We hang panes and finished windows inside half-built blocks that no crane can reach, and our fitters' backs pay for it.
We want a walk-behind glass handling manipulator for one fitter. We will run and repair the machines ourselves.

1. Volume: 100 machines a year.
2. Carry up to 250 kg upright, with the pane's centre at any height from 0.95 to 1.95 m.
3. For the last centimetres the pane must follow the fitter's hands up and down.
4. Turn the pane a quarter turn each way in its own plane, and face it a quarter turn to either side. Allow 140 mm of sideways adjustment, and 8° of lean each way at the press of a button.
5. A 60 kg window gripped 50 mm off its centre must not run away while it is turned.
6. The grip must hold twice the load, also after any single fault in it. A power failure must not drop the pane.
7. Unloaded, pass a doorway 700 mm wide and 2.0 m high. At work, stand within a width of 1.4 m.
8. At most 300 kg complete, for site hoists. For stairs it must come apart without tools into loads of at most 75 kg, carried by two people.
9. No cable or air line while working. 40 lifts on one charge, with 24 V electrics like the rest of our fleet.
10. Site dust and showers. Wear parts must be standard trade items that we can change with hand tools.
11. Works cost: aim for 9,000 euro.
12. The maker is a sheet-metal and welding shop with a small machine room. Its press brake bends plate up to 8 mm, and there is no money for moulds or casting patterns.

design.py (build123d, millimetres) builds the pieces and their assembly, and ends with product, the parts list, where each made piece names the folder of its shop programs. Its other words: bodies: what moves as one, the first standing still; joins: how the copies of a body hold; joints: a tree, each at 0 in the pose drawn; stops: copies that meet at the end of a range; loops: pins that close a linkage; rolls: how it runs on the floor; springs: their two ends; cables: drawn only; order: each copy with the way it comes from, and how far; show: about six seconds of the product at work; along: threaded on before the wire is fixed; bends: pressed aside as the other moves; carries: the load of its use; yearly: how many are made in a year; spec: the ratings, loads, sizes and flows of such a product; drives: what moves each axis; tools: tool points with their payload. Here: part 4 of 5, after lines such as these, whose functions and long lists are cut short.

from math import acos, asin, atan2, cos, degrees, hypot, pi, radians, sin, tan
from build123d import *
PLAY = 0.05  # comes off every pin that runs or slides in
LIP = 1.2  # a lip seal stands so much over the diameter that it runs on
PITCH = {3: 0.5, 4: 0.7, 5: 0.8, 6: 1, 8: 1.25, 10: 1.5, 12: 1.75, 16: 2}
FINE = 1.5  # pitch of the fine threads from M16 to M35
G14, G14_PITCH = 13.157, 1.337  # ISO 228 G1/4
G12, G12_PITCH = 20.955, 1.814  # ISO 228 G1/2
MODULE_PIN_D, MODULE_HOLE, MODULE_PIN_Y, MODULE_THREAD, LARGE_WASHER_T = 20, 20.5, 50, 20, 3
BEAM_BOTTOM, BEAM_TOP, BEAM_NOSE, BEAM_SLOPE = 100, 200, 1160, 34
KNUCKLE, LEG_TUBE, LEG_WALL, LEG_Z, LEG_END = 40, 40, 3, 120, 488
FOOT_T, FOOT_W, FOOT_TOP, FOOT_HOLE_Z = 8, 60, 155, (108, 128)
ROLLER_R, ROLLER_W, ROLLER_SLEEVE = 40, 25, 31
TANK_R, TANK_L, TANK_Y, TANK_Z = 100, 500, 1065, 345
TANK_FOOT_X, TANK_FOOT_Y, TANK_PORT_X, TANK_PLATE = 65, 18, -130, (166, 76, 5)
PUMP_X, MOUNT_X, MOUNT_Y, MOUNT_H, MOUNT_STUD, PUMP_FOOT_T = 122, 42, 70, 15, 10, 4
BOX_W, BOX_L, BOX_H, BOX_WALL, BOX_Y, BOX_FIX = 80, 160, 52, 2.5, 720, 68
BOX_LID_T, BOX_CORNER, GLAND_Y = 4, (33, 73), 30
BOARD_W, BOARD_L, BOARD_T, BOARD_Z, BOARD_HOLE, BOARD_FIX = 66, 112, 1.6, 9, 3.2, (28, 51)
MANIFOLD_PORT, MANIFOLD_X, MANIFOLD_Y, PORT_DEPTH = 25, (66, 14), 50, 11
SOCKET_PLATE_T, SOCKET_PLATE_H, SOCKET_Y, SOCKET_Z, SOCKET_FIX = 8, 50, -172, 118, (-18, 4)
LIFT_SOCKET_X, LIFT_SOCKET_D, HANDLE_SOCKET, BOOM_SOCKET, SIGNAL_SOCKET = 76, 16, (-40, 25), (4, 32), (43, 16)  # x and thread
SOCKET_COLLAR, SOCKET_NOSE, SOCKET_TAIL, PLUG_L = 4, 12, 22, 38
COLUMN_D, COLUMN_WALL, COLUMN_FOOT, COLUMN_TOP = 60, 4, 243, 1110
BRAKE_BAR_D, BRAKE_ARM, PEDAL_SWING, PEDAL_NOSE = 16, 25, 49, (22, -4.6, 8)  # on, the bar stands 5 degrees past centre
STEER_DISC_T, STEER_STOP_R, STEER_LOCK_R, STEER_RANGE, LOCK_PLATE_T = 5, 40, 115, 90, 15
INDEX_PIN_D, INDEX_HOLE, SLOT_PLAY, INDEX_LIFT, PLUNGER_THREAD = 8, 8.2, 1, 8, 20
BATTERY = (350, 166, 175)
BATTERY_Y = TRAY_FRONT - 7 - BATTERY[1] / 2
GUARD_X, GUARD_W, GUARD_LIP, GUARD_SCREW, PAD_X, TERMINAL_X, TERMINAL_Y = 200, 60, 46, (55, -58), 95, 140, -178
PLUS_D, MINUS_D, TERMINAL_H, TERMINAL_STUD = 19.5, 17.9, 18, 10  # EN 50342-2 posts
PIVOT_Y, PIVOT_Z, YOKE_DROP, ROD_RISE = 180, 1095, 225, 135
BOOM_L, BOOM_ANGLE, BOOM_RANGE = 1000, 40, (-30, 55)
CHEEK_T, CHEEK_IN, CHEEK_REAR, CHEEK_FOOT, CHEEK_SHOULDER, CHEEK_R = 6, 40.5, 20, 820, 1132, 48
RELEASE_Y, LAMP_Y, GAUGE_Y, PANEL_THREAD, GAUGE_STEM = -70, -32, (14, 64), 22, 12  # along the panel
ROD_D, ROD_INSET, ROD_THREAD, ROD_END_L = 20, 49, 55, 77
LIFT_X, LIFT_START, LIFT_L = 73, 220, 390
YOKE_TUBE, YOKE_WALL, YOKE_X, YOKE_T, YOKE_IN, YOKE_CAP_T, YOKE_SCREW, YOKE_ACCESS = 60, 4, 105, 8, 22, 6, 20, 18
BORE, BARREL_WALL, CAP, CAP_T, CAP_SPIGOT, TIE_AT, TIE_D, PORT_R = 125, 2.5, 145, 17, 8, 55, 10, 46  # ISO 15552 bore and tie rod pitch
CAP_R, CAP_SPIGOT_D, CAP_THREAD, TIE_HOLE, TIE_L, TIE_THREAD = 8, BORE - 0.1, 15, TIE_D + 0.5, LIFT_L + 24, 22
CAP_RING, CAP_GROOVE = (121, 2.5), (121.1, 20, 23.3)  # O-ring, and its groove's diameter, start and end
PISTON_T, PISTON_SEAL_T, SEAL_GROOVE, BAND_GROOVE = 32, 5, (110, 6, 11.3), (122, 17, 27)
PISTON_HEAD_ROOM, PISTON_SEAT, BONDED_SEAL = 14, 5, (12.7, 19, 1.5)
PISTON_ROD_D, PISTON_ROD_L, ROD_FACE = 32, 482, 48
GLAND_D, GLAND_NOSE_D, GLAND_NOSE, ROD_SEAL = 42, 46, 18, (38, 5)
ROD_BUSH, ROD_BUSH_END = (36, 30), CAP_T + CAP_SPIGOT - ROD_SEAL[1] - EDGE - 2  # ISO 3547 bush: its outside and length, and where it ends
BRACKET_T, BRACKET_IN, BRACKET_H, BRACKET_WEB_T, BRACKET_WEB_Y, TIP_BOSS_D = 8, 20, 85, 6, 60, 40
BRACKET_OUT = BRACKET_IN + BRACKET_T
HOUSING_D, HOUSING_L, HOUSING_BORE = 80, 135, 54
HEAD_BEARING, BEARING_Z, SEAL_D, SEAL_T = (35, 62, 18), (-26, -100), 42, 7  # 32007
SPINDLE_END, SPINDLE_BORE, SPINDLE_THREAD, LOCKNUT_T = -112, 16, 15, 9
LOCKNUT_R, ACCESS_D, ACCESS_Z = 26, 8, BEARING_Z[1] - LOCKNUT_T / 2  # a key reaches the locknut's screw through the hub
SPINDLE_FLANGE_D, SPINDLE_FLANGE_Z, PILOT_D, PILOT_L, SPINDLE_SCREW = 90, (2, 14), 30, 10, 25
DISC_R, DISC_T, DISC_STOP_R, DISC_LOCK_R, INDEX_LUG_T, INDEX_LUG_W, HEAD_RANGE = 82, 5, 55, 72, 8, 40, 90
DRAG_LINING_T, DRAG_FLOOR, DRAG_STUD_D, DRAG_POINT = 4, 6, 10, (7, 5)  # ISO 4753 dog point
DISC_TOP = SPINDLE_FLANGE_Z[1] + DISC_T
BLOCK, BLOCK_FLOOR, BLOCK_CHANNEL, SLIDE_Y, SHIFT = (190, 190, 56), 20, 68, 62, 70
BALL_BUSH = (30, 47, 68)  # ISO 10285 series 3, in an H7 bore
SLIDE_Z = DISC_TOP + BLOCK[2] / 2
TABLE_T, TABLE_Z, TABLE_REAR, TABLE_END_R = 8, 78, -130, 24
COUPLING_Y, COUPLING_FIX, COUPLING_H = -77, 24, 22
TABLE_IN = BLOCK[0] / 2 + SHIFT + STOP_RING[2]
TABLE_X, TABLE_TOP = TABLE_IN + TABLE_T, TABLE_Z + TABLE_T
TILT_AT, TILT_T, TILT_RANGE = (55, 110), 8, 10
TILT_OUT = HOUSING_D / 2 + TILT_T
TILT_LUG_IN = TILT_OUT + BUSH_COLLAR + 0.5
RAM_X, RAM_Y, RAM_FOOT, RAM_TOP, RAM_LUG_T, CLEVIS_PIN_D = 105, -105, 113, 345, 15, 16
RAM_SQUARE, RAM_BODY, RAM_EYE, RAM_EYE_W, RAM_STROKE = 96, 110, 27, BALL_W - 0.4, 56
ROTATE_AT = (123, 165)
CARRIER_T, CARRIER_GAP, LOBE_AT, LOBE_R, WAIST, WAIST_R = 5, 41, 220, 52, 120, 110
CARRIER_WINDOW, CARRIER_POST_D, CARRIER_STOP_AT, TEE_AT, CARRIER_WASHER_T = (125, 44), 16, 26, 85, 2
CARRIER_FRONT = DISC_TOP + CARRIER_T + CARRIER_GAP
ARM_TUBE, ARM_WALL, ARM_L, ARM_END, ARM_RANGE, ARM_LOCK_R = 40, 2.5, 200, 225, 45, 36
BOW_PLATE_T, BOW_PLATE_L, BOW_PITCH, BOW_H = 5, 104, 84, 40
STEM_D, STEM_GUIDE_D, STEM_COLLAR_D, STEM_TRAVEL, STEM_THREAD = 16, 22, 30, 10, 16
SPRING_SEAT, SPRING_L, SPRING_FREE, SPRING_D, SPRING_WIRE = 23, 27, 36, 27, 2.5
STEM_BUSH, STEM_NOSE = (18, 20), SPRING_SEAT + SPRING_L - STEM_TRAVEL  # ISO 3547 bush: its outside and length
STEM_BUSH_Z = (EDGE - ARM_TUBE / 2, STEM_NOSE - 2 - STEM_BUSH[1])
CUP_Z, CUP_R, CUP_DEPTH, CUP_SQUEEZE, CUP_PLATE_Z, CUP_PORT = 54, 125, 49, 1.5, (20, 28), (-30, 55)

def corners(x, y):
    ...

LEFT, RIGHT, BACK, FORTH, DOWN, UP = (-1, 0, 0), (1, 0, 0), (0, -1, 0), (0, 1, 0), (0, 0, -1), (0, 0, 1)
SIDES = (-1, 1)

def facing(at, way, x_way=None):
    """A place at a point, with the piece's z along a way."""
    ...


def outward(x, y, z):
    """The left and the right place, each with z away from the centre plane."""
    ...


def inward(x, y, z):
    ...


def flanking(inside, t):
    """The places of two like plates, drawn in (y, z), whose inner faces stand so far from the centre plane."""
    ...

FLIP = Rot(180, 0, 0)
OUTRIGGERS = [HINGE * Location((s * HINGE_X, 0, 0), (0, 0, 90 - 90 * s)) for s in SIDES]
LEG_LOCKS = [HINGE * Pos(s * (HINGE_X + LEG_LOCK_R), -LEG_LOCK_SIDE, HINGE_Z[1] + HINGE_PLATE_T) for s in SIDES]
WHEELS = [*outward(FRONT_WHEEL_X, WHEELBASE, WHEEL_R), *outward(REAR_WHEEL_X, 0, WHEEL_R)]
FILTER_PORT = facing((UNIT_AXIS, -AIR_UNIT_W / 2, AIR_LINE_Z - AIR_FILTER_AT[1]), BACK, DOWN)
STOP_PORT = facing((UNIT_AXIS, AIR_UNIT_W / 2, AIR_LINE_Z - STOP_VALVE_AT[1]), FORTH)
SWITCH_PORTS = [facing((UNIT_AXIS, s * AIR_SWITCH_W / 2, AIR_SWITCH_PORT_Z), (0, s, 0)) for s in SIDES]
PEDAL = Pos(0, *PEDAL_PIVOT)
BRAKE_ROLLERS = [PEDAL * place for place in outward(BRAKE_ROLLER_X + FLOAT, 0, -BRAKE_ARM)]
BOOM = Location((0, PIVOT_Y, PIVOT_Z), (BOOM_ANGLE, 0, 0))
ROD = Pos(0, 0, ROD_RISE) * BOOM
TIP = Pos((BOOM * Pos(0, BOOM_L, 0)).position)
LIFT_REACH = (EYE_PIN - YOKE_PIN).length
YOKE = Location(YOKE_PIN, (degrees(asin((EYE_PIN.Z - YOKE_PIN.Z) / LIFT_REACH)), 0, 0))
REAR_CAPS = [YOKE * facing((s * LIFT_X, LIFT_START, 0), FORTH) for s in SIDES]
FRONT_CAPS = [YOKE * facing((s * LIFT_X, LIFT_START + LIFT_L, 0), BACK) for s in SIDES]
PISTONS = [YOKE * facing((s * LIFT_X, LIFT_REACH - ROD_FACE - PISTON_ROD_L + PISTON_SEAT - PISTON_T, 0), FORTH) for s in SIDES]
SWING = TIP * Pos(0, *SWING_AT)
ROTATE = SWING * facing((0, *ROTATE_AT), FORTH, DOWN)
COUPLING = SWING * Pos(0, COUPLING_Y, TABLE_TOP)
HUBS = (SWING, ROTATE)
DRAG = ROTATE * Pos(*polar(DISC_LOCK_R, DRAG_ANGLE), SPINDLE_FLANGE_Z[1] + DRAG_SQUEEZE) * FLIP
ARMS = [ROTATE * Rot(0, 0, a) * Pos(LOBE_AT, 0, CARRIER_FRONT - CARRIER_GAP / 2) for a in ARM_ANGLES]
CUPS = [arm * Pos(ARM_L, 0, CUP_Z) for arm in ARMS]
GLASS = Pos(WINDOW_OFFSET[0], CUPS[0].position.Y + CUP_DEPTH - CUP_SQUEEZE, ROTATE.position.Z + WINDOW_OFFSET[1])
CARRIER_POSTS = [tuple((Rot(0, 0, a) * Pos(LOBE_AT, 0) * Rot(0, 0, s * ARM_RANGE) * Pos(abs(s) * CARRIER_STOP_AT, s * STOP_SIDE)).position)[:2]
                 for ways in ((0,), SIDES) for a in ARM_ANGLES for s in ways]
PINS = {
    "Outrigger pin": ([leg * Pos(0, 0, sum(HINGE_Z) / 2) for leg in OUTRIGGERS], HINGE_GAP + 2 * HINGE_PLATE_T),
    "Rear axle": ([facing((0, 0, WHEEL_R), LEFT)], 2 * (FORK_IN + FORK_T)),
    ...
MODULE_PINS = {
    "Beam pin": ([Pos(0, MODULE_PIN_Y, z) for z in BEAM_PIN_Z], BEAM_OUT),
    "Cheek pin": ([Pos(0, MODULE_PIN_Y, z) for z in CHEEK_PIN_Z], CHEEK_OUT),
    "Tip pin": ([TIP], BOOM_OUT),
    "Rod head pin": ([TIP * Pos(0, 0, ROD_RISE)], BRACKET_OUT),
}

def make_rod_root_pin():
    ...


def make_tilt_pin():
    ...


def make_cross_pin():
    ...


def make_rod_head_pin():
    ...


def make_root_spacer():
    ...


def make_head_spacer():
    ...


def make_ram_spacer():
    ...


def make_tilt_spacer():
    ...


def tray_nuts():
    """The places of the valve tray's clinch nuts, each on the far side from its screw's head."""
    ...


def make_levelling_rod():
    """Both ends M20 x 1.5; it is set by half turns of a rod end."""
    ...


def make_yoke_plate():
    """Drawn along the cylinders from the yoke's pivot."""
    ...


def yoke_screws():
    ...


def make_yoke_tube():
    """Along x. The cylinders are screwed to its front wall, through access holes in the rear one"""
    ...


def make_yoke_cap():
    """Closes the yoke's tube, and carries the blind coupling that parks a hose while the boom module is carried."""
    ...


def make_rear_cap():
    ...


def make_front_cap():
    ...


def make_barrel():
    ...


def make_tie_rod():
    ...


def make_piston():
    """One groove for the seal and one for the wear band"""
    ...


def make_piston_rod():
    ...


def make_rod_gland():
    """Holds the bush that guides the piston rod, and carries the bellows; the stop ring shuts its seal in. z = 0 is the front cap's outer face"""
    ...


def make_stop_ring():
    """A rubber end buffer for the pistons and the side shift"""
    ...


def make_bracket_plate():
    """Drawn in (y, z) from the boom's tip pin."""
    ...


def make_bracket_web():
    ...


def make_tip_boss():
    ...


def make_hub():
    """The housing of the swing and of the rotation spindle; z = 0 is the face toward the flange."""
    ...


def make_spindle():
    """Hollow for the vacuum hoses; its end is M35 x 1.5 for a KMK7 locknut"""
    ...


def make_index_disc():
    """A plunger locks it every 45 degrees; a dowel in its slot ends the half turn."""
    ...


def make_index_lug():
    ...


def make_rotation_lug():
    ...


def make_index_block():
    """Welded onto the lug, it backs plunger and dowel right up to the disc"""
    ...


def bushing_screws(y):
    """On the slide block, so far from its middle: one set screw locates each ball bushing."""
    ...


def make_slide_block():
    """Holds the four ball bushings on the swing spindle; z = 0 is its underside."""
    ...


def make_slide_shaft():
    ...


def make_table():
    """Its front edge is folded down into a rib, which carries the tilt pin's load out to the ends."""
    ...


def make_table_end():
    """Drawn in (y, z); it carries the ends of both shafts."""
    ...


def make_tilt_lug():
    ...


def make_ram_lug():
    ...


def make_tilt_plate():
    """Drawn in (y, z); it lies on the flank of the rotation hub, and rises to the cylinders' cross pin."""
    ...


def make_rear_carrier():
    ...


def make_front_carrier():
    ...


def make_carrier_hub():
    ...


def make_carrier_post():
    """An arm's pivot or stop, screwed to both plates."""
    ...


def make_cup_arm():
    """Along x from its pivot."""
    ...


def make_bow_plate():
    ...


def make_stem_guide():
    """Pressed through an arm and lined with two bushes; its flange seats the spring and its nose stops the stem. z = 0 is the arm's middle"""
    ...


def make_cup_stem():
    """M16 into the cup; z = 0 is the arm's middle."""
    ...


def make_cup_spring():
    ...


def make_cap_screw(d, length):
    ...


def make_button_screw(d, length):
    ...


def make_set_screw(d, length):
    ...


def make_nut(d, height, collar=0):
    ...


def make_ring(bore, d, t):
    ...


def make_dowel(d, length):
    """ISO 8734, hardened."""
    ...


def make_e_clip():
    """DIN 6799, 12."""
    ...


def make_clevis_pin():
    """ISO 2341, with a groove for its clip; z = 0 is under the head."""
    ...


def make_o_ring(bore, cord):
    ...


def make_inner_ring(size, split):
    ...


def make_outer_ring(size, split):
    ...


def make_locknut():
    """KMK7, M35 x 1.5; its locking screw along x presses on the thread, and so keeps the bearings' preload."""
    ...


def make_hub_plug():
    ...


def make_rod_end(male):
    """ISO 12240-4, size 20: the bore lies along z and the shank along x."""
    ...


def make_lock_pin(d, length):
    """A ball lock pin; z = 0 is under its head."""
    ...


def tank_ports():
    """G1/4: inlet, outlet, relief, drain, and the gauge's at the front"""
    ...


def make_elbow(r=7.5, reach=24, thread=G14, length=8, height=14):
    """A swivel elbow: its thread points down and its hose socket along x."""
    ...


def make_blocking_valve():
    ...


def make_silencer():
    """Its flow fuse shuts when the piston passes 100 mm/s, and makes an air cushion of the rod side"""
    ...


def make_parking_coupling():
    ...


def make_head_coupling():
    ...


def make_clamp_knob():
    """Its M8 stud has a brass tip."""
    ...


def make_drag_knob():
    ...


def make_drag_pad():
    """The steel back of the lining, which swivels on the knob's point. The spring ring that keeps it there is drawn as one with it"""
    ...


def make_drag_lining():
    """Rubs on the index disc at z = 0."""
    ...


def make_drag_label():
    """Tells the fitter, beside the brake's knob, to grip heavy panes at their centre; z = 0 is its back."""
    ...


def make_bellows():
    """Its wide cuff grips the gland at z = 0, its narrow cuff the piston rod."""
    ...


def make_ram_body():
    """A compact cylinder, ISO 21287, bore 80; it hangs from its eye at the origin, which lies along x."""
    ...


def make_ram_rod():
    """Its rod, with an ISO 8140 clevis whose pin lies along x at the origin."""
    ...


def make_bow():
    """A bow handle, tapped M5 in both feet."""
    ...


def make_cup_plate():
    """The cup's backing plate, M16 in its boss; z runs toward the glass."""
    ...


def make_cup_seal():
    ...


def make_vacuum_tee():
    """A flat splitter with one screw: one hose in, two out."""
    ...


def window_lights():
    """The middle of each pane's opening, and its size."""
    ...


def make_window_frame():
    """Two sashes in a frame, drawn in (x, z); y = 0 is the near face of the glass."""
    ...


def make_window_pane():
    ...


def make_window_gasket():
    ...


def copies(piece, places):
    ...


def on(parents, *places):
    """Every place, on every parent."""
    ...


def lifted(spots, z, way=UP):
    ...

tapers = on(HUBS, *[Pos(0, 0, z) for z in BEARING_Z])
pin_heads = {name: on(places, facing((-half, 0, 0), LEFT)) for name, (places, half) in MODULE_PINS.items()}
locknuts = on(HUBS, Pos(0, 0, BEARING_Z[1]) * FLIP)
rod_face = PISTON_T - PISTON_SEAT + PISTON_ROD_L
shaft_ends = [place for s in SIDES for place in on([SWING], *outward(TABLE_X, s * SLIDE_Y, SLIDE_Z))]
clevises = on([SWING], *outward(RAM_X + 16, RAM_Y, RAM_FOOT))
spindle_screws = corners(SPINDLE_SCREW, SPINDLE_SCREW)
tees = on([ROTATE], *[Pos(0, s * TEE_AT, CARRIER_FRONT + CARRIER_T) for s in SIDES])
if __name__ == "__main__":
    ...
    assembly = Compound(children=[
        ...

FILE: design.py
        ROD * facing((0, ROD_INSET, 0), FORTH) * make_levelling_rod(),  # Levelling rod-1
        *copies(make_rod_end(male=False), on([ROD], facing((0, 0, 0), RIGHT), facing((0, BOOM_L, 0), RIGHT, BACK))),  # Rod end
        *copies(make_nut(ROD_D, 10), on([ROD], facing((0, ROD_END_L, 0), FORTH), facing((0, BOOM_L - ROD_END_L, 0), BACK))),  # Rod nut
        *copies(make_rod_root_pin(), PINS["Rod root pin"][0]),  # Rod root pin
        *copies(make_root_spacer(), on([ROD], *inward(CHEEK_IN, 0, 0))),  # Root spacer
        *copies(make_rod_head_pin(), pin_heads["Rod head pin"]),  # Rod head pin
        *copies(make_head_spacer(), on([TIP], *inward(BRACKET_IN, 0, ROD_RISE))),  # Head spacer

        *copies(make_yoke_plate(), on([YOKE], *flanking(YOKE_IN, YOKE_T))),  # Yoke plate
        YOKE * Pos(0, LIFT_START - YOKE_TUBE / 2) * make_yoke_tube(),  # Yoke tube-1
        *copies(make_yoke_cap(), on([YOKE], *outward(YOKE_X, LIFT_START - YOKE_TUBE / 2, 0))),  # Yoke cap
        *copies(make_parking_coupling(), on([YOKE], *outward(YOKE_X + YOKE_CAP_T, LIFT_START - YOKE_TUBE / 2, 0))),  # Parking coupling
        *copies(make_cap_screw(10, 16), [YOKE * facing((x, LIFT_START - YOKE_WALL, 0), BACK) for x in yoke_screws()]),  # Yoke screw
        *copies(make_rear_cap(), REAR_CAPS),  # Rear cap
        *copies(make_front_cap(), FRONT_CAPS),  # Front cap
        *copies(make_o_ring(*CAP_RING), on(REAR_CAPS + FRONT_CAPS, Pos(0, 0, sum(CAP_GROOVE[1:]) / 2))),  # Cap seal
        *copies(make_stop_ring(), on(REAR_CAPS + FRONT_CAPS, Pos(0, 0, CAP_T + CAP_SPIGOT))),  # Stop ring
        *copies(make_barrel(), on(REAR_CAPS, Pos(0, 0, CAP_T))),  # Barrel
        *copies(make_tie_rod(), on(REAR_CAPS, *lifted(corners(TIE_AT, TIE_AT), (LIFT_L - TIE_L) / 2))),  # Tie rod
        *copies(make_nut(TIE_D, 8.4), on(REAR_CAPS + FRONT_CAPS, *lifted(corners(TIE_AT, TIE_AT), 0, DOWN))),  # Tie nut
        *copies(make_blocking_valve(), on(REAR_CAPS, facing((0, PORT_R, 0), DOWN, FORTH))),  # Blocking valve
        *copies(make_silencer(), on(FRONT_CAPS, facing((0, PORT_R, 0), DOWN))),  # Silencer
        *copies(make_rod_gland(), FRONT_CAPS),  # Rod gland
        *copies(make_ring(PISTON_ROD_D + 0.1, *ROD_BUSH), on(FRONT_CAPS, Pos(0, 0, ROD_BUSH_END - ROD_BUSH[1]))),  # Rod bush
        *copies(make_ring(PISTON_ROD_D - LIP, *ROD_SEAL), on(FRONT_CAPS, Pos(0, 0, CAP_T + CAP_SPIGOT) * FLIP)),  # Rod seal
        *copies(make_bellows(), on(FRONT_CAPS, facing((0, 0, -2), DOWN))),  # Bellows
        *copies(make_piston(), PISTONS),  # Piston
        *copies(make_ring(SEAL_GROOVE[0], BORE + LIP, PISTON_SEAL_T), on(PISTONS, Pos(0, 0, SEAL_GROOVE[1]))),  # Piston seal
        *copies(make_ring(BAND_GROOVE[0], BORE - PLAY, 9.7), on(PISTONS, Pos(0, 0, BAND_GROOVE[1] + 0.15))),  # Wear band
        *copies(make_ring(*BONDED_SEAL), on(PISTONS, Pos(0, 0, PISTON_HEAD_ROOM) * FLIP)),  # Bonded seal
        *copies(make_cap_screw(12, 35), on(PISTONS, Pos(0, 0, PISTON_HEAD_ROOM - BONDED_SEAL[2]) * FLIP)),  # Piston screw
        *copies(make_piston_rod(), on(PISTONS, Pos(0, 0, PISTON_T - PISTON_SEAT))),  # Piston rod
        *copies(make_nut(ROD_D, 10), on(PISTONS, Pos(0, 0, rod_face))),  # Eye nut
        *copies(make_rod_end(male=True), [YOKE * facing((s * LIFT_X, LIFT_REACH, 0), RIGHT, BACK) for s in SIDES]),  # Piston eye

        *copies(make_bracket_plate(), on([TIP], *flanking(BRACKET_IN, BRACKET_T))),  # Bracket plate
        *copies(make_bracket_web(), [TIP * Pos(0, BRACKET_WEB_Y, z) for z in (0, BRACKET_H - BRACKET_WEB_T)]),  # Bracket web
        TIP * facing((-BRACKET_OUT, 0, 0), RIGHT) * make_tip_boss(),  # Tip boss-1
        SWING * make_hub(),  # Hub-1
        ROTATE * make_hub(),  # Rotation hub-1
        SWING * make_index_lug(),  # Index lug-1
        ROTATE * make_rotation_lug(),  # Rotation lug-1
        DRAG * make_drag_pad(),  # Drag pad-1
        DRAG * make_drag_lining(),  # Drag lining-1
        DRAG * Pos(0, 0, DRAG_FLOOR) * make_drag_knob(),  # Drag knob-1
        SWING * facing((TILT_OUT, TILT_AT[0], ROTATE_AT[1]), RIGHT) * make_drag_label(),  # Drag label-1
        SWING * make_index_block(),  # Index block-1
        ROTATE * make_index_block(),  # Rotation block-1
        *copies(make_dowel(INDEX_PIN_D, 24), on(HUBS, Pos(-DISC_STOP_R, 0, 2 - INDEX_LUG_T))),  # Stop dowel
        *copies(make_outer_ring(HEAD_BEARING, 52.4), tapers),  # Spindle bearing cup
        *copies(make_inner_ring(HEAD_BEARING, 52.4), tapers),  # Spindle bearing cone
        *copies(make_ring(SEAL_D, HEAD_BEARING[1], SEAL_T), on(HUBS, Pos(0, 0, -SEAL_T))),  # Lip seal
        *copies(make_ring(24, HEAD_BEARING[1], 6), on(HUBS, Pos(0, 0, -HOUSING_L))),  # Hub cap
        *copies(make_spindle(), HUBS),  # Spindle
        *copies(make_locknut(), locknuts),  # Locknut
        *copies(make_set_screw(5, 8), on(locknuts, facing((HEAD_BEARING[0] / 2 + 8, 0, LOCKNUT_T / 2), RIGHT))),  # Locknut screw
        *copies(make_hub_plug(), on(HUBS, facing((HOUSING_D / 2, 0, ACCESS_Z), RIGHT))),  # Hub plug
        *copies(make_index_disc(), on(HUBS, Pos(0, 0, SPINDLE_FLANGE_Z[1]))),  # Index disc
        SWING * Pos(0, 0, DISC_TOP) * make_slide_block(),  # Slide block-1
        *copies(make_cap_screw(10, 35), on([SWING], *lifted(spindle_screws, DISC_TOP + BLOCK_FLOOR))),  # Block screw
        *copies(make_ring(BALL_BUSH[0] + PLAY, *BALL_BUSH[1:]), on([SWING], *[p for s in SIDES for p in inward(BLOCK[0] / 2, s * SLIDE_Y, SLIDE_Z)])),  # Ball bushing
        *copies(make_set_screw(5, 10), on([SWING * Pos(0, 0, DISC_TOP)], *bushing_screws(SLIDE_Y + BALL_BUSH[1] / 2 + 10))),  # Bushing screw
        SWING * facing((0, -SLIDE_Y - BALL_BUSH[0] / 2, SLIDE_Z), BACK) * make_clamp_knob(),  # Clamp knob-1
        *copies(make_slide_shaft(), [SWING * facing((0, s * SLIDE_Y, SLIDE_Z), RIGHT) for s in SIDES]),  # Slide shaft
        *copies(make_ring(11, 34, LARGE_WASHER_T), shaft_ends),  # Shaft washer
        *copies(make_button_screw(10, 20), on(shaft_ends, Pos(0, 0, LARGE_WASHER_T))),  # Shaft screw
        *copies(make_stop_ring(), on(shaft_ends, Pos(0, 0, -TABLE_T) * FLIP)),  # Stop ring
        SWING * Pos(0, 0, TABLE_Z) * make_table(),  # Table-1
        *copies(make_table_end(), on([SWING], *flanking(TABLE_IN, TABLE_T))),  # Table end
        *copies(make_tilt_lug(), on([SWING * Pos(0, TILT_AT[0], TABLE_TOP)], *flanking(TILT_LUG_IN, TABLE_T))),  # Tilt lug
        *copies(make_ram_lug(), on([SWING * Pos(0, RAM_Y, TABLE_TOP)], *flanking(RAM_X - RAM_LUG_T / 2, RAM_LUG_T))),  # Ram lug
        *copies(make_tilt_pin(), PINS["Tilt pin"][0]),  # Tilt pin
        COUPLING * Rot(0, 0, 90) * make_head_coupling(),  # Head coupling-1
        *copies(make_cap_screw(4, 10), on([COUPLING], *lifted([(s * COUPLING_FIX, 0) for s in SIDES], 4))),  # Coupling screw
        *copies(make_tilt_plate(), on([SWING], *flanking(HOUSING_D / 2, TILT_T))),  # Tilt plate
        *copies(make_cross_pin(), PINS["Cross pin"][0]),  # Cross pin
        SWING * facing((-HOUSING_D / 2, RAM_Y, RAM_TOP), RIGHT) * make_tilt_spacer(),  # Tilt spacer-1
        *copies(make_ram_spacer(), on([SWING], *outward(TILT_OUT, RAM_Y, RAM_TOP))),  # Ram spacer
        *copies(make_ram_body(), [SWING * Pos(s * RAM_X, RAM_Y, RAM_TOP) for s in SIDES]),  # Tilt cylinder
        *copies(make_ram_rod(), [SWING * Pos(s * RAM_X, RAM_Y, RAM_FOOT) for s in SIDES]),  # Tilt rod
        *copies(make_clevis_pin(), clevises),  # Clevis pin
        *copies(make_e_clip(), on(clevises, Pos(0, 0, -33.52))),  # Clevis clip

        ROTATE * Pos(0, 0, DISC_TOP) * make_rear_carrier(),  # Rear carrier-1
        ROTATE * Pos(0, 0, CARRIER_FRONT) * make_front_carrier(),  # Front carrier-1
        ROTATE * Pos(0, 0, DISC_TOP + CARRIER_T) * make_carrier_hub(),  # Carrier hub-1
        *copies(make_ring(10.5, 20, CARRIER_WASHER_T), on([ROTATE], *lifted(spindle_screws, CARRIER_FRONT + CARRIER_T))),  # Carrier washer
        *copies(make_cap_screw(10, 70), on([ROTATE], *lifted(spindle_screws, CARRIER_FRONT + CARRIER_T + CARRIER_WASHER_T))),  # Carrier screw
        *copies(make_carrier_post(), on([ROTATE], *lifted(CARRIER_POSTS, DISC_TOP + CARRIER_T))),  # Carrier post
        *copies(make_button_screw(8, 16), on([ROTATE], *lifted(CARRIER_POSTS, DISC_TOP, DOWN), *lifted(CARRIER_POSTS, CARRIER_FRONT + CARRIER_T))),  # Post screw
        *copies(make_vacuum_tee(), tees),  # Vacuum tee
        *copies(make_cap_screw(5, 20), on(tees, Pos(0, 0, 14))),  # Tee screw
        *copies(make_cup_arm(), ARMS),  # Cup arm
        *copies(make_lock_pin(INDEX_PIN_D, 55), on(ARMS, facing((ARM_LOCK_R, 0, -CARRIER_GAP / 2 - CARRIER_T), DOWN))),  # Arm lock pin
        *copies(make_bow_plate(), on(ARMS, facing((ARM_END, 0, 0), RIGHT))),  # Bow plate
        *copies(make_bow(), on(ARMS, facing((ARM_END + BOW_PLATE_T, 0, 0), RIGHT))),  # Bow handle
        *copies(make_cap_screw(5, 12), on(ARMS, *[facing((ARM_END, s * BOW_PITCH / 2, 0), LEFT) for s in SIDES])),  # Bow screw
        *copies(make_stem_guide(), on(ARMS, Pos(ARM_L, 0))),  # Stem guide
        *copies(make_ring(STEM_D, *STEM_BUSH), on(ARMS, *[Pos(ARM_L, 0, z) for z in STEM_BUSH_Z])),  # Stem bush
        *copies(make_cup_stem(), on(ARMS, Pos(ARM_L, 0))),  # Cup stem
        *copies(make_cup_spring(), on(ARMS, Pos(ARM_L, 0, SPRING_SEAT))),  # Cup spring
        *copies(make_cup_plate(), CUPS),  # Cup plate
        *copies(make_cup_seal(), CUPS),  # Cup seal
        *copies(make_elbow(), on(CUPS, facing((*CUP_PORT, CUP_PLATE_Z[0]), DOWN, LEFT))),  # Cup elbow
        GLASS * make_window_frame(),  # Window frame-1
        *copies(make_window_gasket(), [GLASS * Pos(x, 0, z) for x, z in window_lights()[0]]),  # Window gasket
        *copies(make_window_pane(), [GLASS * Pos(x, 0, z) for x, z in window_lights()[0]]),  # Window pane
    ])


# ---------------------------------------------------------------- Product

def pick(name, *numbers):
    return [f"{name}-{n}" for n in numbers]


def span(name, first, last):
    return pick(name, *range(first, last + 1))


def every(count, *names):
    return [copy for name in names for copy in span(name, 1, count)]


def nth(n, *names):
    return [f"{name}-{n}" for name in names]


def at(place, *local):
    return [round(v, 3) for v in (place * Pos(*local or (0, 0, 0))).position]


def way(place, local):
    return [round(v, 6) for v in (place * Pos(local)).position - place.position]


def made(material, finish, *names):
    return {name: {"folder": name.lower().replace(" ", "_"), "material": material, "finish": finish} for name in names}


def standard(part, *names):
    return {name: {"bought": part, **({"finish": ZINC} if part.startswith(("ISO", "DIN")) else {})} for name in names}


def unit(name, finish, material, grams, *threads, **more):
    return {"bought": name, "finish": finish, "material": material, "grams": grams, **({"threads": list(threads)} if threads else {}), **more}


def thread(male, d, pitch, start, end):
    return {"male": male, "d": d, "pitch": pitch, "from": list(start), "to": list(end)}


def stud(d=G14, pitch=G14_PITCH, length=8):
    return thread(True, d, pitch, (0, 0, 0), (0, 0, -length))


def tapped(d, place, depth, pitch=None):
    return thread(False, d, pitch or PITCH[d], at(place), at(place, 0, 0, -depth))


def joined(kind, firsts, seconds):
    """Joins copies pair by pair, or many to one."""
    count = max(len(firsts), len(seconds))
    return [[firsts[k % len(firsts)], seconds[k % len(seconds)], kind] for k in range(count)]


PURPLE, PINK, ZINC, BLACK, RUBBER = "#7a4fa6 paint", "#ea6fa8 paint", "zinc steel", "black plastic", "black rubber"
S235, S355, ALLOY, TURNING, LIGHT, BRONZE = ("mild steel S235", "structural steel S355", "alloy steel 42CrMo4", "free-cutting steel 11SMnPb30",
                                             "aluminium 6061-T6", "phosphor bronze")
WHEEL, ROLLER, PLUNGER = "wheel 200 x 50, rubber on aluminium", "polyurethane wheel 80 x 25 with axle sleeve", "index plunger M16 x 1.5, pin 8, with rest position"
RAM = f"compact pneumatic cylinder, bore 80, stroke {RAM_STROKE}, with eye, clevis, restrictors and cross-piloted blocking valves"
CUP, GLAZING, ENCLOSURE = "vacuum cup 250 on a backing plate", "glazed timber window 1350 x 2030", "ABS enclosure 160 x 80 x 56 with lid"
FILTER, STOP, CONTROL = "filter regulator G1/4, 10 bar", "emergency stop valve G1/4 with break contact 24 V", "pilot regulator with tube clamp"
THRUST_PAD = "swivelling steel thrust pad 18 x 10 with spring ring and bonded polyurethane face, 90 Shore A"
CONNECTORS = {
    "Lift": ("self-sealing hand-screw coupling for 8 mm hose", "brass", 30, LIFT_SOCKET_D),
    "Handle": ("keyed multi-tube connector, 7 ways", "PA6", 25, HANDLE_SOCKET[1]),
    "Boom": ("keyed multi-tube connector, 12 ways", "PA6", 40, BOOM_SOCKET[1]),
    "Signal": ("keyed circular connector, 8 poles, 24 V 4 A", "PA6", 15, SIGNAL_SOCKET[1]),
}

PIECES = {
    **made(S355, PURPLE, "Beam side", "Axle tube", "Stub axle", "Hinge plate", "Tank plate", "Knuckle", "Leg", "Leg foot", "Column tube", "Lower cup",
           "Upper cup", "Spine", "Shaft foot", "Shaft tube", "Shaft head", "Yoke plate", "Yoke tube", "Yoke cap", "Table", "Table end", "Tilt lug",
           "Ram lug", "Tilt plate", "Rotation lug", "Rear carrier", "Front carrier", "Cup arm", "Bow plate", "Fork", "Pedal", "Pump cover"),
    **made(S235, PURPLE, "Beam top", "Beam bottom", "Leg stop", "Pump shelf", "Cover post", "Tray post", "Valve tray", "Valve lid",
           "Tray bearer", "Bearer rib", "Battery tray", "Battery guard"),
    **made(S355, PINK, "Cheek", "Cheek web", "Main boss", "Boom side", "Boom bottom", "Boom top", "Boom lug", "Eye boss", "Bracket plate",
           "Bracket web", "Tip boss", "Hub", "Index lug", "Index block"),
    **{name: {"folder": folder, "material": S355, "finish": PURPLE}
       for name, folder in (("Yoke boss", "main_boss"), ("Rotation hub", "hub"), ("Rotation block", "index_block"))},
    **made(S235, PINK, "Gauge panel", "Handle plate", "Lock plate", "Handle tube"),
    **made(ALLOY, ZINC, *PINS, *MODULE_PINS, "Main pin", "Spindle", "Cup stem"),
    **made(TURNING, ZINC, "Wheel spacer", "Axle spacer", "Fork spacer", "Steering spacer", "Root spacer", "Head spacer", "Ram spacer", "Tilt spacer",
           "Pivot flange", "Carrier post", "Brake bar", "Rod gland", "Stem guide"),
    **made(S235, ZINC, "Steering disc", "Index disc", "Carry plate"),
    **made(S355, ZINC, "Grip plate", "Grip tube"),
    **made("spring steel", ZINC, "Brake leaf"),
    **made("steel C45", ZINC, "Levelling rod", "Tie rod"),
    **made("steel C45", "chrome", "Piston rod"),
    "Slide shaft": unit(f"precision shaft 30 h6, hardened, {2 * TABLE_X:g} long, M10 in both ends", "steel", "hardened steel", 1930,
                        tapped(10, Pos(0, 0, TABLE_X), 22), tapped(10, Pos(0, 0, -TABLE_X) * FLIP, 22)),
    **made(LIGHT, "aluminium", "Manifold", "Rear cap", "Front cap", "Barrel", "Piston"),
    **made(LIGHT, PURPLE, "Socket plate", "Slide block", "Carrier hub"),
    **made(LIGHT, PINK, "Handle hub"),
    **made(BRONZE, "bronze", "Brake roller"),
    **made("rubber NBR", RUBBER, "Stop ring"),
    **made("stainless steel 304", "stainless steel", "Cup spring"),
    **made("FR4", "green plastic", "Relay board"),
    **made(S355, PURPLE, "Spine web"),
    **standard("ISO7380 M4x6", "Lid screw", "Clip screw"),
    **standard("ISO7380 M4x12", "Box lid screw", "Disc screw", "Socket plate screw"),
    **standard("ISO7380 M6x8", "Leaf screw"),
    **standard("ISO7380 M6x10", "Tray screw"),
    **standard("ISO7380 M6x12", "Cover screw", "Valve tray screw", "Brake bar screw", "Grip screw"),
    **standard("ISO7380 M6x14", "Flange screw", "Carry screw"),
    **standard("ISO7380 M8x16", "Post screw"),
    **standard("ISO7380 M8x25", "Pedal screw"),
    **standard("ISO7380 M10x16", "End screw"),
    **standard("ISO7380 M10x20", "Shaft screw"),
    **standard("ISO4762 M3x6", "Board screw"),
    **standard("ISO4762 M4x8", "Box screw", "Floor screw"),
    **standard("ISO4762 M4x10", "Coupling screw", "Sensor screw"),
    **standard("ISO4762 M4x45", "Manifold screw", "Wall screw"),
    **standard("ISO4762 M5x12", "Bow screw"),
    **standard("ISO4762 M5x20", "Tee screw"),
    **standard("ISO4762 M6x10", "Pump screw"),
    **standard("ISO4762 M6x60", "Handle bolt"),
    **standard("ISO4762 M8x16", "Tank screw"),
    **standard("ISO4762 M10x35", "Block screw"),
    **standard("ISO4762 M10x70", "Carrier screw"),
    **standard("ISO4762 M10x16", "Yoke screw"),
    **standard("ISO4762 M12x35", "Piston screw"),
    **standard("ISO4026 M5x8", "Locknut screw"),
    **standard("ISO4026 M5x10", "Bushing screw"),
    **standard("ISO4017 M10x55", "Roller bolt"),
    **standard("ISO4032 M10", "Tie nut"),
    **standard("ISO4035 M20x1.5", "Rod nut", "Eye nut"),
    **standard("ISO7040 M6", "Handle nut"),
    **standard("ISO7040 M8", "Pedal nut"),
    **standard("ISO7040 M10", "Roller nut"),
    **standard("DIN315 M12", "Wing nut"),
    **standard("ISO7089 M8", "Pedal washer"),
    **standard("ISO7089 M10", "Carrier washer"),
    **standard("CLINCH M4", "Valve tray nut", "Box nut", "Sensor nut"),
    **standard("CLINCH M6", "Shelf nut", "Tray nut", "Guard nut", "Carry nut"),
    **standard("DIN137 M8", "Wave washer"),
    **standard("DIN6799 12", "Clevis clip"),
    **standard("BEARING 6204", "Bearing outer ring", "Bearing inner ring"),
    **standard("ORING 121x2.5", "Cap seal"),
    **standard("GLAND M16", "Cable gland"),
    "End washer": unit("large washer ISO 7093 M10", ZINC, "steel", 12),
    "Shaft washer": unit("extra large washer ISO 7094 M10", ZINC, "steel", 19),
    "Module washer": unit("large washer ISO 7093 M12", ZINC, "steel", 22),
    "Guard screw": unit("wing screw DIN 316 M6 x 10", ZINC, "steel", 9, stud(6, 1, 10)),
    "Piston seal": unit("low-friction pneumatic lip seal 125 x 110 x 5", RUBBER, "rubber NBR", 14),
    "Rod seal": unit("pneumatic rod seal 32 x 38 x 5", RUBBER, "rubber NBR", 2),
    "Hub plug": unit("rubber plug for an 8 mm hole", RUBBER, "rubber", 1),
    "Bonded seal": unit("bonded seal M12", ZINC, "steel", 2),
    "Stop dowel": unit("hardened dowel ISO 8734 8 x 24", "steel", "hardened steel", 9),
    "Steering dowel": unit("hardened dowel ISO 8734 10 x 45", "steel", "hardened steel", 27),
    "Floor clip": unit("cable clip 10", BLACK, "PA6", 2),
    "Wall clip": unit("cable clip 8", BLACK, "PA6", 2),
    "Front clip": unit("cable clip 6", BLACK, "PA6", 2),
    "Grommet": unit("rubber grommet for a 32 mm hole in 3 mm sheet", RUBBER, "rubber", 3),
    "Edge grommet": unit("self-adhesive rubber grommet strip for 2 mm sheet, 190 long", RUBBER, "rubber", 5),
    "Bush": unit("PTFE-lined flange bush 20 x 23 x 11.5", "bronze", "bronze", 12),
    "Main bush": unit("PTFE-lined flange bush 30 x 34 x 16", "bronze", "bronze", 32),
    "Rod bush": unit("PTFE-lined bush 32 x 36 x 30", "bronze", "bronze", 48),
    "Stem bush": unit("PTFE-lined bush 16 x 18 x 20", "bronze", "bronze", 8),
    "Steering seal": unit("V-ring V-40A", RUBBER, "rubber NBR", 4),
    "Steering bearing cup": unit("taper roller bearing 32005", "steel", "steel", 45),
    "Steering bearing cone": unit("taper roller bearing 32005", "steel", "steel", 70),
    "Spindle bearing cup": unit("taper roller bearing 32007", "steel", "steel", 85),
    "Spindle bearing cone": unit("taper roller bearing 32007", "steel", "steel", 140),
    "Ball bushing": unit("self-aligning high-load linear ball bushing 30 x 47 x 68, sealed, 8 kN", "steel", "steel", 215),
    "Lip seal": unit("radial shaft seal 42 x 62 x 7", RUBBER, "rubber NBR", 22),
    "Hub cap": unit("sealing cap 62 x 6 with a hose hole", RUBBER, "rubber NBR", 20),
    "Locknut": unit("locknut KMK7 M35 x 1.5", "steel", "steel", 55, thread(False, 35, FINE, (0, 0, 0), (0, 0, LOCKNUT_T)),
                    tapped(5, facing((LOCKNUT_R, 0, LOCKNUT_T / 2), RIGHT), LOCKNUT_R - HEAD_BEARING[0] / 2)),
    "Clevis pin": unit("clevis pin 16 x 38 with groove", ZINC, "steel", 70),
    "Rod end": unit("rod end SI20, M20 x 1.5", ZINC, "steel", 370, thread(False, ROD_D, FINE, (ROD_END_L, 0, 0), (42, 0, 0))),
    "Piston eye": unit("rod end SA20, M20 x 1.5", ZINC, "steel", 330, thread(True, ROD_D, FINE, (30, 0, 0), (78, 0, 0))),
    "Wheel centre": unit(WHEEL, "aluminium", "aluminium", 850),
    "Tyre": unit(WHEEL, "#34363a rubber", "rubber", 700),
    "Roller": unit(ROLLER, BLACK, "polyurethane", 130),
    "Roller sleeve": unit(ROLLER, ZINC, "steel", 30),
    "Leg lock pin": unit("hardened ball lock pin 12 x 120", "stainless steel", "stainless steel", 140),
    "Arm lock pin": unit("ball lock pin 8 x 51", "stainless steel", "stainless steel", 40),
    "Leg buffer": unit("rubber buffer 25 x 30, M6", RUBBER, "rubber", 25, stud(6, 1, 6)),
    "Battery pad": unit("rubber buffer 25 x 30, M6", RUBBER, "rubber", 25, stud(6, 1, 6)),
    "Rubber mount": unit("vibration mount 20 x 15, M6 male and female", RUBBER, "rubber", 15, stud(6, 1, MOUNT_STUD), tapped(6, Pos(0, 0, MOUNT_H), 8)),
    "Tank": unit("air receiver 13 litres, 11 bar", PURPLE, "steel", 6500, *[tapped(G14, port, 10, G14_PITCH) for port in tank_ports()],
                 *[tapped(8, facing((x, y, BEAM_TOP + TANK_PLATE[2] - TANK_Z), DOWN), 14) for x, y in corners(TANK_FOOT_X, TANK_FOOT_Y)]),
    "Inlet valve": unit("angle check valve G1/4 with unloader port and quick coupling", "nickel", "brass", 160, stud()),
    "Tank elbow": unit("push-in elbow G1/4", "nickel", "brass", 30, stud()),
    "Tank gauge": unit("pressure gauge 40, 12 bar, G1/4", BLACK, "ABS", 60, stud()),
    "Supply tee": unit("push-in run tee G1/4", "nickel", "brass", 30, stud()),
    "Hose union": unit("push-in union G1/4", "brass", "brass", 18, stud()),
    "Gauge elbow": unit("push-in elbow, G1/4 female", "nickel", "brass", 25, tapped(G14, Location(), 10, G14_PITCH)),
    "Cup elbow": unit("push-in elbow G1/4", "nickel", "brass", 30, stud()),
    "Relief valve": unit("safety valve G1/4, 10 bar", "brass", "brass", 40, stud()),
    "Drain cock": unit("drain cock G1/4", "brass", "brass", 25, stud()),
    "Parking coupling": unit("blind quick coupling G1/4", "nickel", "brass", 55, stud(length=6)),
    "Blocking valve": unit("pilot-operated check valve G1/2", "nickel", "brass", 170, stud(G12, G12_PITCH, 12)),
    "Silencer": unit("silencer G1/2 with self-resetting flow fuse, 70 l/min", "white plastic", "PA6", 45, stud(G12, G12_PITCH, 12)),
    "Vacuum reserve": unit("vacuum reservoir 0.25 litre, G1/4", "aluminium", "aluminium", 150, stud()),
    "Vacuum switch": unit("vacuum switch, closes at -80 kPa and opens at -75, 24 V, G1/4", "aluminium", "aluminium", 110, stud()),
    "Vacuum gauge": unit("contact vacuum gauge 40, closed beyond -65 kPa, 24 V, G1/4", BLACK, "ABS", 70, stud(length=GAUGE_STEM)),
    "Grip lamp": unit("green panel lamp 22, 24 V 0.5 W", "green plastic", "PC", 20, stud(PANEL_THREAD, FINE, 14)),
    "Release button": unit("shrouded push-button valve 22", "#e0b81c plastic", "PA6", 45, stud(PANEL_THREAD, FINE, 14)),
    "Panel nut": unit("ring nut M22 x 1.5", BLACK, "PA6", 2, thread(False, PANEL_THREAD, FINE, (0, 0, 0), (0, 0, 6))),
    "Angle sensor": unit("inclination sensor 24 V, 4 to 20 mA", BLACK, "PA6", 45),
    "Load limiter": unit("load moment limiter 24 V 2 W, with pressure sensor, angle input and three switched outputs", "dark grey plastic", "ABS", 180),
    "Check valve": unit("vacuum check valve G1/4", "nickel", "brass", 50, stud()),
    "Vacuum filter": unit("vacuum line filter G1/4 with water-stop membrane", "white plastic", "PA6", 40, stud()),
    "Compressor": unit("oil-free piston compressor 24 V 350 W, 9 bar", "aluminium", "aluminium", 4500),
    "Vacuum pump": unit("diaphragm vacuum pump 24 V 60 W, 28 l/min", "aluminium", "aluminium", 2200),
    "Valve island": unit("valve island: raise, lower, balance select, tilt, two grip valves and release interlock, 24 V 6 W", "light grey plastic", "aluminium", 750),
    "Balance regulator": unit("precision relieving regulator G1/4", "aluminium", "aluminium", 260),
    "Load regulator": unit("pilot-operated precision relieving regulator G1/4", "aluminium", "aluminium", 230),
    "Contactor": unit("contactor 24 V, 60 A", BLACK, "PA6", 250),
    "Main fuse": unit("fuse 40 A in a holder", BLACK, "PA6", 50),
    "Terminal block": unit("terminal block, 12 ways, 40 A, with 10 A fuses in two ways", "light grey plastic", "PA6", 200),
    "Head coupling": unit("keyed multi-coupling for six hoses", "aluminium", "aluminium", 70),

    "Filter regulator": unit(FILTER, "#ddd8c0 plastic", "PA6", 280, tapped(G14, FILTER_PORT, PORT_DEPTH, G14_PITCH)),
    "Regulator knob": unit(FILTER, BLACK, "PA6", 30),
    "Stop valve": unit(STOP, "#ddd8c0 plastic", "PA6", 200, tapped(G14, STOP_PORT, PORT_DEPTH, G14_PITCH)),
    "Stop button": unit(STOP, "#d8391c plastic", "PA6", 20),
    "Pressure switch": unit("pressure switch 8 to 9 bar with unloader valve and water trap, 24 V", "white plastic", "PA6", 330,
                            *[tapped(G14, port, PORT_DEPTH, G14_PITCH) for port in SWITCH_PORTS]),
    "Charger": unit("battery charger 24 V 5 A, double insulated", "dark grey plastic", "ABS", 600),
    "Isolator": unit("battery isolator 24 V 100 A", BLACK, "PA6", 130),
    "Alarm": unit("warning lamp with buzzer on its own 9 V cell, held off by 24 V 0.2 W", "red plastic", "PC", 110),
    "Control box": unit(ENCLOSURE, "light grey plastic", "ABS", 115, *[tapped(3, Pos(x, y, BOARD_Z), 6.5) for x, y in corners(*BOARD_FIX)],
                        *[tapped(4, Pos(x, y, BOX_H), 11) for x, y in corners(*BOX_CORNER)]),
    "Box lid": unit(ENCLOSURE, "light grey plastic", "ABS", 50, *[tapped(16, Pos(0, s * GLAND_Y, BOX_LID_T), BOX_LID_T, FINE) for s in SIDES]),
    "Battery": unit("sealed lead-acid battery 12 V 70 Ah", BLACK, "ABS", 22500,
                    *[tapped(6, Pos(s * TERMINAL_X, TERMINAL_Y - BATTERY_Y, BATTERY[2]), TERMINAL_STUD + 2) for s in SIDES]),
    "Plus post": unit("battery post adapter M6, plus", "nickel", "brass", 40, stud(6, 1, TERMINAL_STUD)),
    "Minus post": unit("battery post adapter M6, minus", "nickel", "brass", 35, stud(6, 1, TERMINAL_STUD)),
    "Terminal fuse": unit("quick-release battery clamp, plus, with a 60 A fuse, in a rubber boot", RUBBER, "rubber", 55),
    "Terminal boot": unit("quick-release battery clamp, minus, in a rubber boot", RUBBER, "rubber", 35),
    **{f"{name} socket": unit(f"M{d} bulkhead socket of a {sold_as}", "nickel", material, grams, stud(d, FINE, SOCKET_PLATE_T),
                              thread(True, d, FINE, (0, 0, SOCKET_COLLAR), (0, 0, SOCKET_NOSE)))
       for name, (sold_as, material, grams, d) in CONNECTORS.items()},
    **{f"{name} plug": unit(f"plug of a {sold_as}", BLACK, material, grams, thread(False, d, FINE, (0, 0, SOCKET_COLLAR), (0, 0, SOCKET_NOSE + 3)))
       for name, (sold_as, material, grams, d) in CONNECTORS.items()},
    "Long grip": unit("rubber grip for 25 mm tube, 215 long", RUBBER, "rubber", 90),
    "Short grip": unit("rubber grip for 25 mm tube, 120 long", RUBBER, "rubber", 45),
    "Boom grip": unit("rubber grip for 18 mm tube", RUBBER, "rubber", 40),
    "Balance control": unit(CONTROL, "aluminium", "aluminium", 300),
    "Control knob": unit(CONTROL, BLACK, "PA6", 15),
    "Button valve": unit("pilot valve with three buttons, a lever and a tube clamp", "aluminium", "aluminium", 200),
    "Plunger body": unit(PLUNGER, ZINC, "steel", 50, stud(16, FINE, PLUNGER_THREAD)),
    "Plunger pin": unit(PLUNGER, BLACK, "steel", 35),
    "Clamp knob": unit("star knob 40 with M8 stud and brass tip", BLACK, "steel", 30, thread(True, 8, PITCH[8], (0, 0, 22), (0, 0, 0))),
    "Drag knob": unit("star knob 40 with M10 stud and dog point", BLACK, "steel", 35,
                      thread(True, DRAG_STUD_D, PITCH[DRAG_STUD_D], (0, 0, 22), (0, 0, DRAG_POINT[1]))),
    "Drag pad": unit(THRUST_PAD, ZINC, "steel", 11),
    "Drag lining": unit(THRUST_PAD, RUBBER, "TPU", 1),
    "Drag label": unit("engraved label 56 x 26 x 1, self-adhesive: grip heavy panes at their centre", "aluminium", "aluminium", 4),
    "Bellows": unit("rubber rod bellows 60 x 420", RUBBER, "rubber", 160),
    "Wear band": unit("split PTFE wear band 125 x 1.5 x 9.7", "brown plastic", "PTFE", 20, flexible=True),
    "Tilt cylinder": unit(RAM, "aluminium", "aluminium", 1250),
    "Tilt rod": unit(RAM, "chrome", "steel", 550),
    "Bow handle": unit("bow handle 84, M5", BLACK, "aluminium", 40, *[tapped(5, facing((s * BOW_PITCH / 2, 0, 0), DOWN), 10) for s in SIDES]),
    "Cup plate": unit(CUP, "aluminium", "aluminium", 720, tapped(STEM_D, FLIP, 17), tapped(G14, facing((*CUP_PORT, CUP_PLATE_Z[0]), DOWN), 8, G14_PITCH)),
    "Cup seal": unit(CUP, "#8f9792 rubber", "rubber", 300),
    "Vacuum tee": unit("push-in splitter for 6 mm hose", BLACK, "PA6", 15),
    "Window frame": unit(GLAZING, "#5a2016 paint", "wood", 24600, prop=True),
    "Window gasket": unit(GLAZING, RUBBER, "rubber", 200, prop=True),
    "Window pane": unit(GLAZING, "clear", "glass", 18000, prop=True),
}
PIECES["Brake leaf"]["flexible"] = True
PIECES["Tie rod"]["threads"] = [thread(True, TIE_D, PITCH[TIE_D], (0, 0, z), (0, 0, z + TIE_THREAD)) for z in (0, TIE_L - TIE_THREAD)]
PIECES["Piston rod"]["threads"] = [tapped(12, FLIP, 25), tapped(ROD_D, Pos(0, 0, PISTON_ROD_L), 34, FINE)]

ENDS, WINGS = ("End washer", "End screw"), ("Module washer", "Wing nut")
BODIES = {
    "chassis": ["Beam top-1"],
    **{f"wheel {n}": nth(n, "Wheel centre", "Tyre") + span("Bearing outer ring", 2 * n - 1, 2 * n) for n in (1, 2, 3, 4)},
    **{f"outrigger {n}": nth(n, "Knuckle", "Leg", "Leg foot", "Roller sleeve", "Roller bolt", "Roller nut", "Leg buffer") + span("Bush", 2 * n - 1, 2 * n)
       for n in (1, 2)},
    **{f"roller {n}": nth(n, "Roller") for n in (1, 2)},
    **{f"leg pin {n}": nth(n, "Leg lock pin") for n in (1, 2)},
    "steering": nth(1, "Fork", "Shaft foot", "Shaft tube", "Shaft head", "Steering bearing cone", "Steering seal", "Rear axle", "Axle spacer", "Steering spacer", "Handle hub",
                    "Steering dowel", "Lock plate", "Handle tube", "Long grip", "Short grip", "Balance control", "Control knob", "Button valve", "Plunger body")
    + ["Brake leaf-1"] + every(2, "Leaf screw", "Fork spacer", "Handle plate", "Pedal screw", "Pedal nut", "Wave washer") + every(4, "Pedal washer", "Handle bolt", "Handle nut")
    + span("Bearing inner ring", 5, 9) + span("Wheel spacer", 3, 4) + nth(3, *ENDS),
    "pedal": nth(1, "Pedal", "Brake bar") + every(2, "Brake bar screw"),
    **{f"brake roller {n}": nth(n, "Brake roller") for n in (1, 2)},
    **{f"plunger {n}": nth(n, "Plunger pin") for n in (1, 2, 3)},
    "boom": nth(1, "Main pin", "Main boss", "Boom bottom", "Boom top", "Eye boss", "Eye pin", "Tip pin", "Angle sensor", "Grommet")
    + every(2, "Boom side", "Boom lug", "Grip plate", "Grip tube", "Boom grip", "Carry plate", "Sensor screw", "Sensor nut")
    + every(4, "Grip screw", "Carry screw", "Carry nut") + nth(5, *ENDS) + nth(5, *WINGS),
    "rod": ["Levelling rod-1"] + every(2, "Rod end", "Rod nut"),
    "cylinders": ["Main pin-2", "Yoke boss-1", "Yoke tube-1"] + every(8, "Tie rod") + every(16, "Tie nut") + every(4, "Yoke screw", "Cap seal", "Stop ring")
    + every(2, "Yoke plate", "Yoke cap", "Parking coupling", "Rear cap", "Front cap", "Barrel", "Blocking valve", "Silencer", "Rod gland", "Rod bush", "Rod seal"),
    "pistons": every(2, "Piston", "Piston seal", "Wear band", "Bonded seal", "Piston screw", "Piston rod", "Eye nut", "Piston eye", "Bellows"),
    "bracket": nth(1, "Tip boss", "Hub", "Index lug", "Index block", "Stop dowel", "Lip seal", "Hub cap", "Hub plug", "Rod head pin") + ["Plunger body-2"]
    + every(2, "Bracket plate", "Bracket web", "Head spacer", "Spindle bearing cup") + span("Bush", 5, 6) + nth(6, *WINGS),
    "swing": nth(1, "Spindle", "Locknut", "Locknut screw", "Index disc", "Slide block") + every(2, "Spindle bearing cone") + every(4, "Block screw", "Ball bushing", "Bushing screw"),
    "clamp": ["Clamp knob-1"],
    "table": nth(1, "Table", "Tilt pin", "Head coupling") + every(2, "Coupling screw", "Slide shaft", "Table end", "Tilt lug", "Ram lug", "Clevis pin", "Clevis clip")
    + every(4, "Shaft washer", "Shaft screw") + span("Stop ring", 5, 8) + nth(6, *ENDS),
    "tilt frame": nth(1, "Rotation hub", "Rotation lug", "Rotation block", "Cross pin", "Tilt spacer", "Drag knob", "Drag pad", "Drag lining", "Drag label")
    + nth(2, "Stop dowel", "Lip seal", "Hub cap", "Hub plug") + ["Plunger body-3"] + every(2, "Tilt plate", "Ram spacer") + span("Spindle bearing cup", 3, 4) + span("Bush", 7, 8) + nth(7, *ENDS),
    **{f"tilt cylinder {n}": nth(n, "Tilt cylinder") for n in (1, 2)},
    **{f"tilt rod {n}": nth(n, "Tilt rod") for n in (1, 2)},
    "carrier": nth(2, "Spindle", "Locknut", "Locknut screw", "Index disc") + nth(1, "Rear carrier", "Front carrier", "Carrier hub") + span("Spindle bearing cone", 3, 4)
    + every(4, "Carrier washer", "Carrier screw") + every(12, "Carrier post") + every(24, "Post screw") + every(2, "Vacuum tee", "Tee screw"),
    **{f"arm {n}": nth(n, "Cup arm", "Bow plate", "Bow handle", "Stem guide", "Cup spring") + span("Bow screw", 2 * n - 1, 2 * n)
       + span("Stem bush", 2 * n - 1, 2 * n) for n in (1, 2, 3, 4)},
    **{f"arm pin {n}": nth(n, "Arm lock pin") for n in (1, 2, 3, 4)},
    **{f"cup {n}": nth(n, "Cup stem", "Cup plate", "Cup seal", "Cup elbow") + nth(9 + n, *ENDS) for n in (1, 2, 3, 4)},
    "window": ["Window frame-1"] + every(2, "Window gasket", "Window pane"),
}

# All welds are MAG fillet or corner welds, made in a jig before the coat goes on.
# Every screw that has no nylon-insert nut or jam nut is set with medium thread locker.
JOINS = [
    *[j for name in nth(1, "Beam top", "Beam bottom", "Axle tube", "Tank plate") + every(2, "Hinge plate") for j in joined("weld", every(2, "Beam side"), [name])],
    ["Beam bottom-1", "Beam top-1", "weld"],
    *joined("weld", every(2, "Stub axle"), ["Axle tube-1"]),
    *joined("weld", every(2, "Leg stop"), ["Hinge plate-1"]),
    *joined("weld", every(2, "Leg stop"), ["Hinge plate-2"]),
    *joined("weld", every(2, "Pump shelf"), every(2, "Beam side")),
    *joined("weld", every(4, "Cover post", "Tray post"), ["Beam top-1"]),
    *joined("weld", every(2, "Knuckle", "Leg foot"), every(2, "Leg")),
    *joined("weld", ["Spine-1"] + every(2, "Tray bearer") + every(4, "Bearer rib"), ["Column tube-1"]),
    *joined("weld", every(2, "Spine web"), ["Spine-1"]),
    *joined("weld", every(4, "Bearer rib"), pick("Tray bearer", 1, 1, 2, 2)),
    *joined("weld", nth(1, "Fork", "Shaft tube"), ["Shaft foot-1"]),
    ["Shaft head-1", "Shaft tube-1", "weld"],
    *[j for name in nth(1, "Lock plate", "Handle tube") for j in joined("weld", every(2, "Handle plate"), [name])],
    *joined("weld", every(2, "Cheek"), ["Cheek web-1"]),
    ["Gauge panel-1", "Cheek-2", "weld"],
    *[j for name in nth(1, "Boom top", "Boom bottom", "Main boss") for j in joined("weld", every(2, "Boom side"), [name])],
    ["Boom bottom-1", "Boom top-1", "weld"],
    *joined("weld", every(2, "Boom lug"), every(2, "Boom side")),
    *joined("weld", every(2, "Boom lug"), ["Eye boss-1"]),
    *joined("weld", every(2, "Grip tube"), every(2, "Grip plate")),
    *joined("weld", every(2, "Yoke plate", "Yoke cap"), ["Yoke tube-1"]),
    *joined("weld", every(2, "Yoke plate"), ["Yoke boss-1"]),
    *[j for name in nth(1, "Tip boss", "Hub") + every(2, "Bracket web") for j in joined("weld", every(2, "Bracket plate"), [name])],
    ["Index lug-1", "Hub-1", "weld"],
    *joined("weld", nth(1, "Index block", "Rotation block"), nth(1, "Index lug", "Rotation lug")),
    *joined("weld", every(2, "Table end", "Tilt lug", "Ram lug"), ["Table-1"]),
    *joined("weld", every(2, "Tilt plate") + ["Rotation lug-1"], ["Rotation hub-1"]),
    *joined("weld", every(4, "Bow plate"), every(4, "Cup arm")),
    *joined("press", every(8, "Bearing outer ring"), pick("Wheel centre", 1, 1, 2, 2, 3, 3, 4, 4)),
    *joined("press", nth(1, "Steering bearing cup", "Steering bearing cone") + nth(9, "Bearing outer ring", "Bearing inner ring"),
            nth(1, "Lower cup", "Shaft foot", "Upper cup", "Shaft head")),
    *joined("press", every(8, "Bush"), pick("Knuckle", 1, 1, 2, 2) + pick("Tip boss", 1, 1) + every(2, "Tilt plate")),
    *joined("press", every(4, "Main bush"), every(4, "Pivot flange")),
    *joined("press", every(4, "Spindle bearing cup"), pick("Hub", 1, 1) + pick("Rotation hub", 1, 1)),
    *joined("press", every(2, "Lip seal", "Hub cap", "Hub plug"), nth(1, "Hub", "Rotation hub")),
    ["Drag pad-1", "Drag knob-1", "press"],  # by its spring ring
    ["Steering seal-1", "Shaft foot-1", "press"],
    *joined("press", every(2, "Stop dowel") + ["Steering dowel-1"], nth(1, "Index lug", "Rotation lug", "Handle hub")),
    *joined("press", every(2, "Rod gland"), every(2, "Front cap")),
    *joined("press", every(2, "Rod bush"), every(2, "Rod gland")),
    *joined("press", every(2, "Bellows"), every(2, "Piston rod")),
    *joined("press", pick("Spindle bearing cone", 1, 3), every(2, "Spindle")),
    *joined("press", nth(1, "Regulator knob", "Control knob"), nth(1, "Filter regulator", "Balance control")),  # they turn in their units
    *joined("press", every(len(tray_nuts()), "Valve tray nut"), ["Valve tray-1"]),
    *joined("press", every(2, "Box nut"), ["Beam top-1"]),
    *joined("press", every(8, "Shelf nut"), 4 * ["Pump shelf-1"] + 4 * ["Pump shelf-2"]),
    *joined("press", every(8, "Tray nut") + every(4, "Guard nut"), pick("Battery tray", 1, 1, 1, 1, 2, 2, 2, 2, 1, 1, 2, 2)),
    *joined("press", every(4, "Carry nut"), every(2, "Boom side")),
    *joined("press", every(2, "Sensor nut"), ["Boom bottom-1"]),
    *joined("press", every(2, "Terminal fuse", "Terminal boot"), every(2, "Plus post", "Minus post")),  # the clamps' sprung jaws are drawn as one with their boots
    *joined("press", every(4, "Stem guide"), every(4, "Cup arm")),
    *joined("press", every(8, "Stem bush"), pick("Stem guide", 1, 1, 2, 2, 3, 3, 4, 4)),
    *joined("press", nth(1, "Long grip", "Short grip"), ["Handle tube-1"]),
    *joined("press", every(2, "Boom grip"), every(2, "Grip tube")),
    *joined("clamp", nth(1, "Balance control", "Button valve"), ["Handle tube-1"]),  # their clamp screws aren't drawn
    *joined("glue", nth(1, "Lower cup", "Upper cup"), ["Column tube-1"]),  # with retaining compound; each also bears on its shoulder
    *joined("glue", every(2, "Edge grommet"), nth(1, "Pump cover", "Valve lid")),
    ["Drag label-1", "Tilt plate-2", "glue"],
    *joined("glue", every(8, "Stop ring"), every(2, "Rear cap", "Front cap") + pick("Table end", 1, 2, 1, 2)),
]


def joint(name, kind, parent, child, place, axis, limits=None, **more):
    return {"name": name, "type": kind, "on": parent, "moves": child, "at": at(place), "axis": way(place, axis),
            **({"range": list(limits)} if limits else {}), **more}


ORIGIN, RAMS = Location(), [SWING * Pos(s * RAM_X, RAM_Y, RAM_TOP) for s in SIDES]
LOCKS = ("steering lock", "swing lock", "rotation lock")
JOINTS = [
    # The leg and arm pins are ball lock pins: their balls, which aren't drawn, keep them in until the button is pressed
    *[joint(f"wheel {n}", "hinge", "chassis" if n < 3 else "steering", f"wheel {n}", Pos(place.position), RIGHT) for n, place in enumerate(WHEELS, 1)],
    *[joint(f"leg pin {n}", "slide", "chassis", f"leg pin {n}", lock, UP, (0, 135), loose=True) for n, lock in enumerate(LEG_LOCKS, 1)],
    *[joint(f"outrigger {n}", "hinge", "chassis", f"outrigger {n}", leg * Pos(0, 0, LEG_Z), axis, (0, 90), holds_by=nth(n, "Leg lock pin", "Leg"))
      for n, leg, axis in zip((1, 2), OUTRIGGERS, (UP, DOWN))],
    *[joint(f"roller {n}", "hinge", f"outrigger {n}", f"roller {n}", leg * Pos(LEG_END + FOOT_T + ROLLER_SLEEVE / 2, 0, ROLLER_R), RIGHT)
      for n, leg in enumerate(OUTRIGGERS, 1)],
    joint("steering", "hinge", "chassis", "steering", Pos(0, 0, COLUMN_FOOT), UP, (-STEER_RANGE, STEER_RANGE), after={LOCKS[0]: INDEX_LIFT},
          holds_by=["Plunger pin-1", "Steering disc-1"]),
    joint("parking brake", "hinge", "steering", "pedal", PEDAL, RIGHT, (0, PEDAL_SWING), holds_by=["Pedal washer-3", "Pedal-1"]),  # on, it stays past centre
    *[joint(f"brake roller {n}", "hinge", "pedal", f"brake roller {n}", place, UP) for n, place in enumerate(BRAKE_ROLLERS, 1)],
    joint("lift", "hinge", "chassis", "boom", BOOM, RIGHT, [a - BOOM_ANGLE for a in BOOM_RANGE], holds_by="load"),  # it floats on the cylinders' air, and the blocking valves keep it from sinking
    joint("yoke", "hinge", "chassis", "cylinders", YOKE, RIGHT),
    joint("lift stroke", "slide", "cylinders", "pistons", YOKE * Pos(0, LIFT_START + LIFT_L), FORTH, (-258, 42)),
    joint("rod", "hinge", "chassis", "rod", ROD, RIGHT),
    joint("level", "hinge", "boom", "bracket", TIP, RIGHT),
    joint("swing", "hinge", "bracket", "swing", SWING, UP, (-HEAD_RANGE, HEAD_RANGE), after={LOCKS[1]: INDEX_LIFT}, holds_by=["Plunger pin-2", "Index disc-1"]),
    joint("shift clamp", "screw", "swing", "clamp", SWING * Pos(0, -BLOCK[1] / 2, SLIDE_Z), BACK, (0, 15 * 360), pitch=PITCH[8], comes_out=True),
    joint("side shift", "slide", "swing", "table", SWING * Pos(0, 0, SLIDE_Z), RIGHT, (-SHIFT, SHIFT), after={"shift clamp": 180},
          holds_by=["Clamp knob-1", "Slide shaft-1"]),
    joint("tilt", "hinge", "table", "tilt frame", SWING * Pos(0, *TILT_AT), RIGHT, (-TILT_RANGE, TILT_RANGE)),
    *[joint(f"tilt eye {n}", "hinge", "tilt frame", f"tilt cylinder {n}", ram, RIGHT) for n, ram in enumerate(RAMS, 1)],
    *[joint(f"tilt stroke {n}", "slide", f"tilt cylinder {n}", f"tilt rod {n}", ram, DOWN, (-RAM_STROKE / 2, RAM_STROKE / 2)) for n, ram in enumerate(RAMS, 1)],
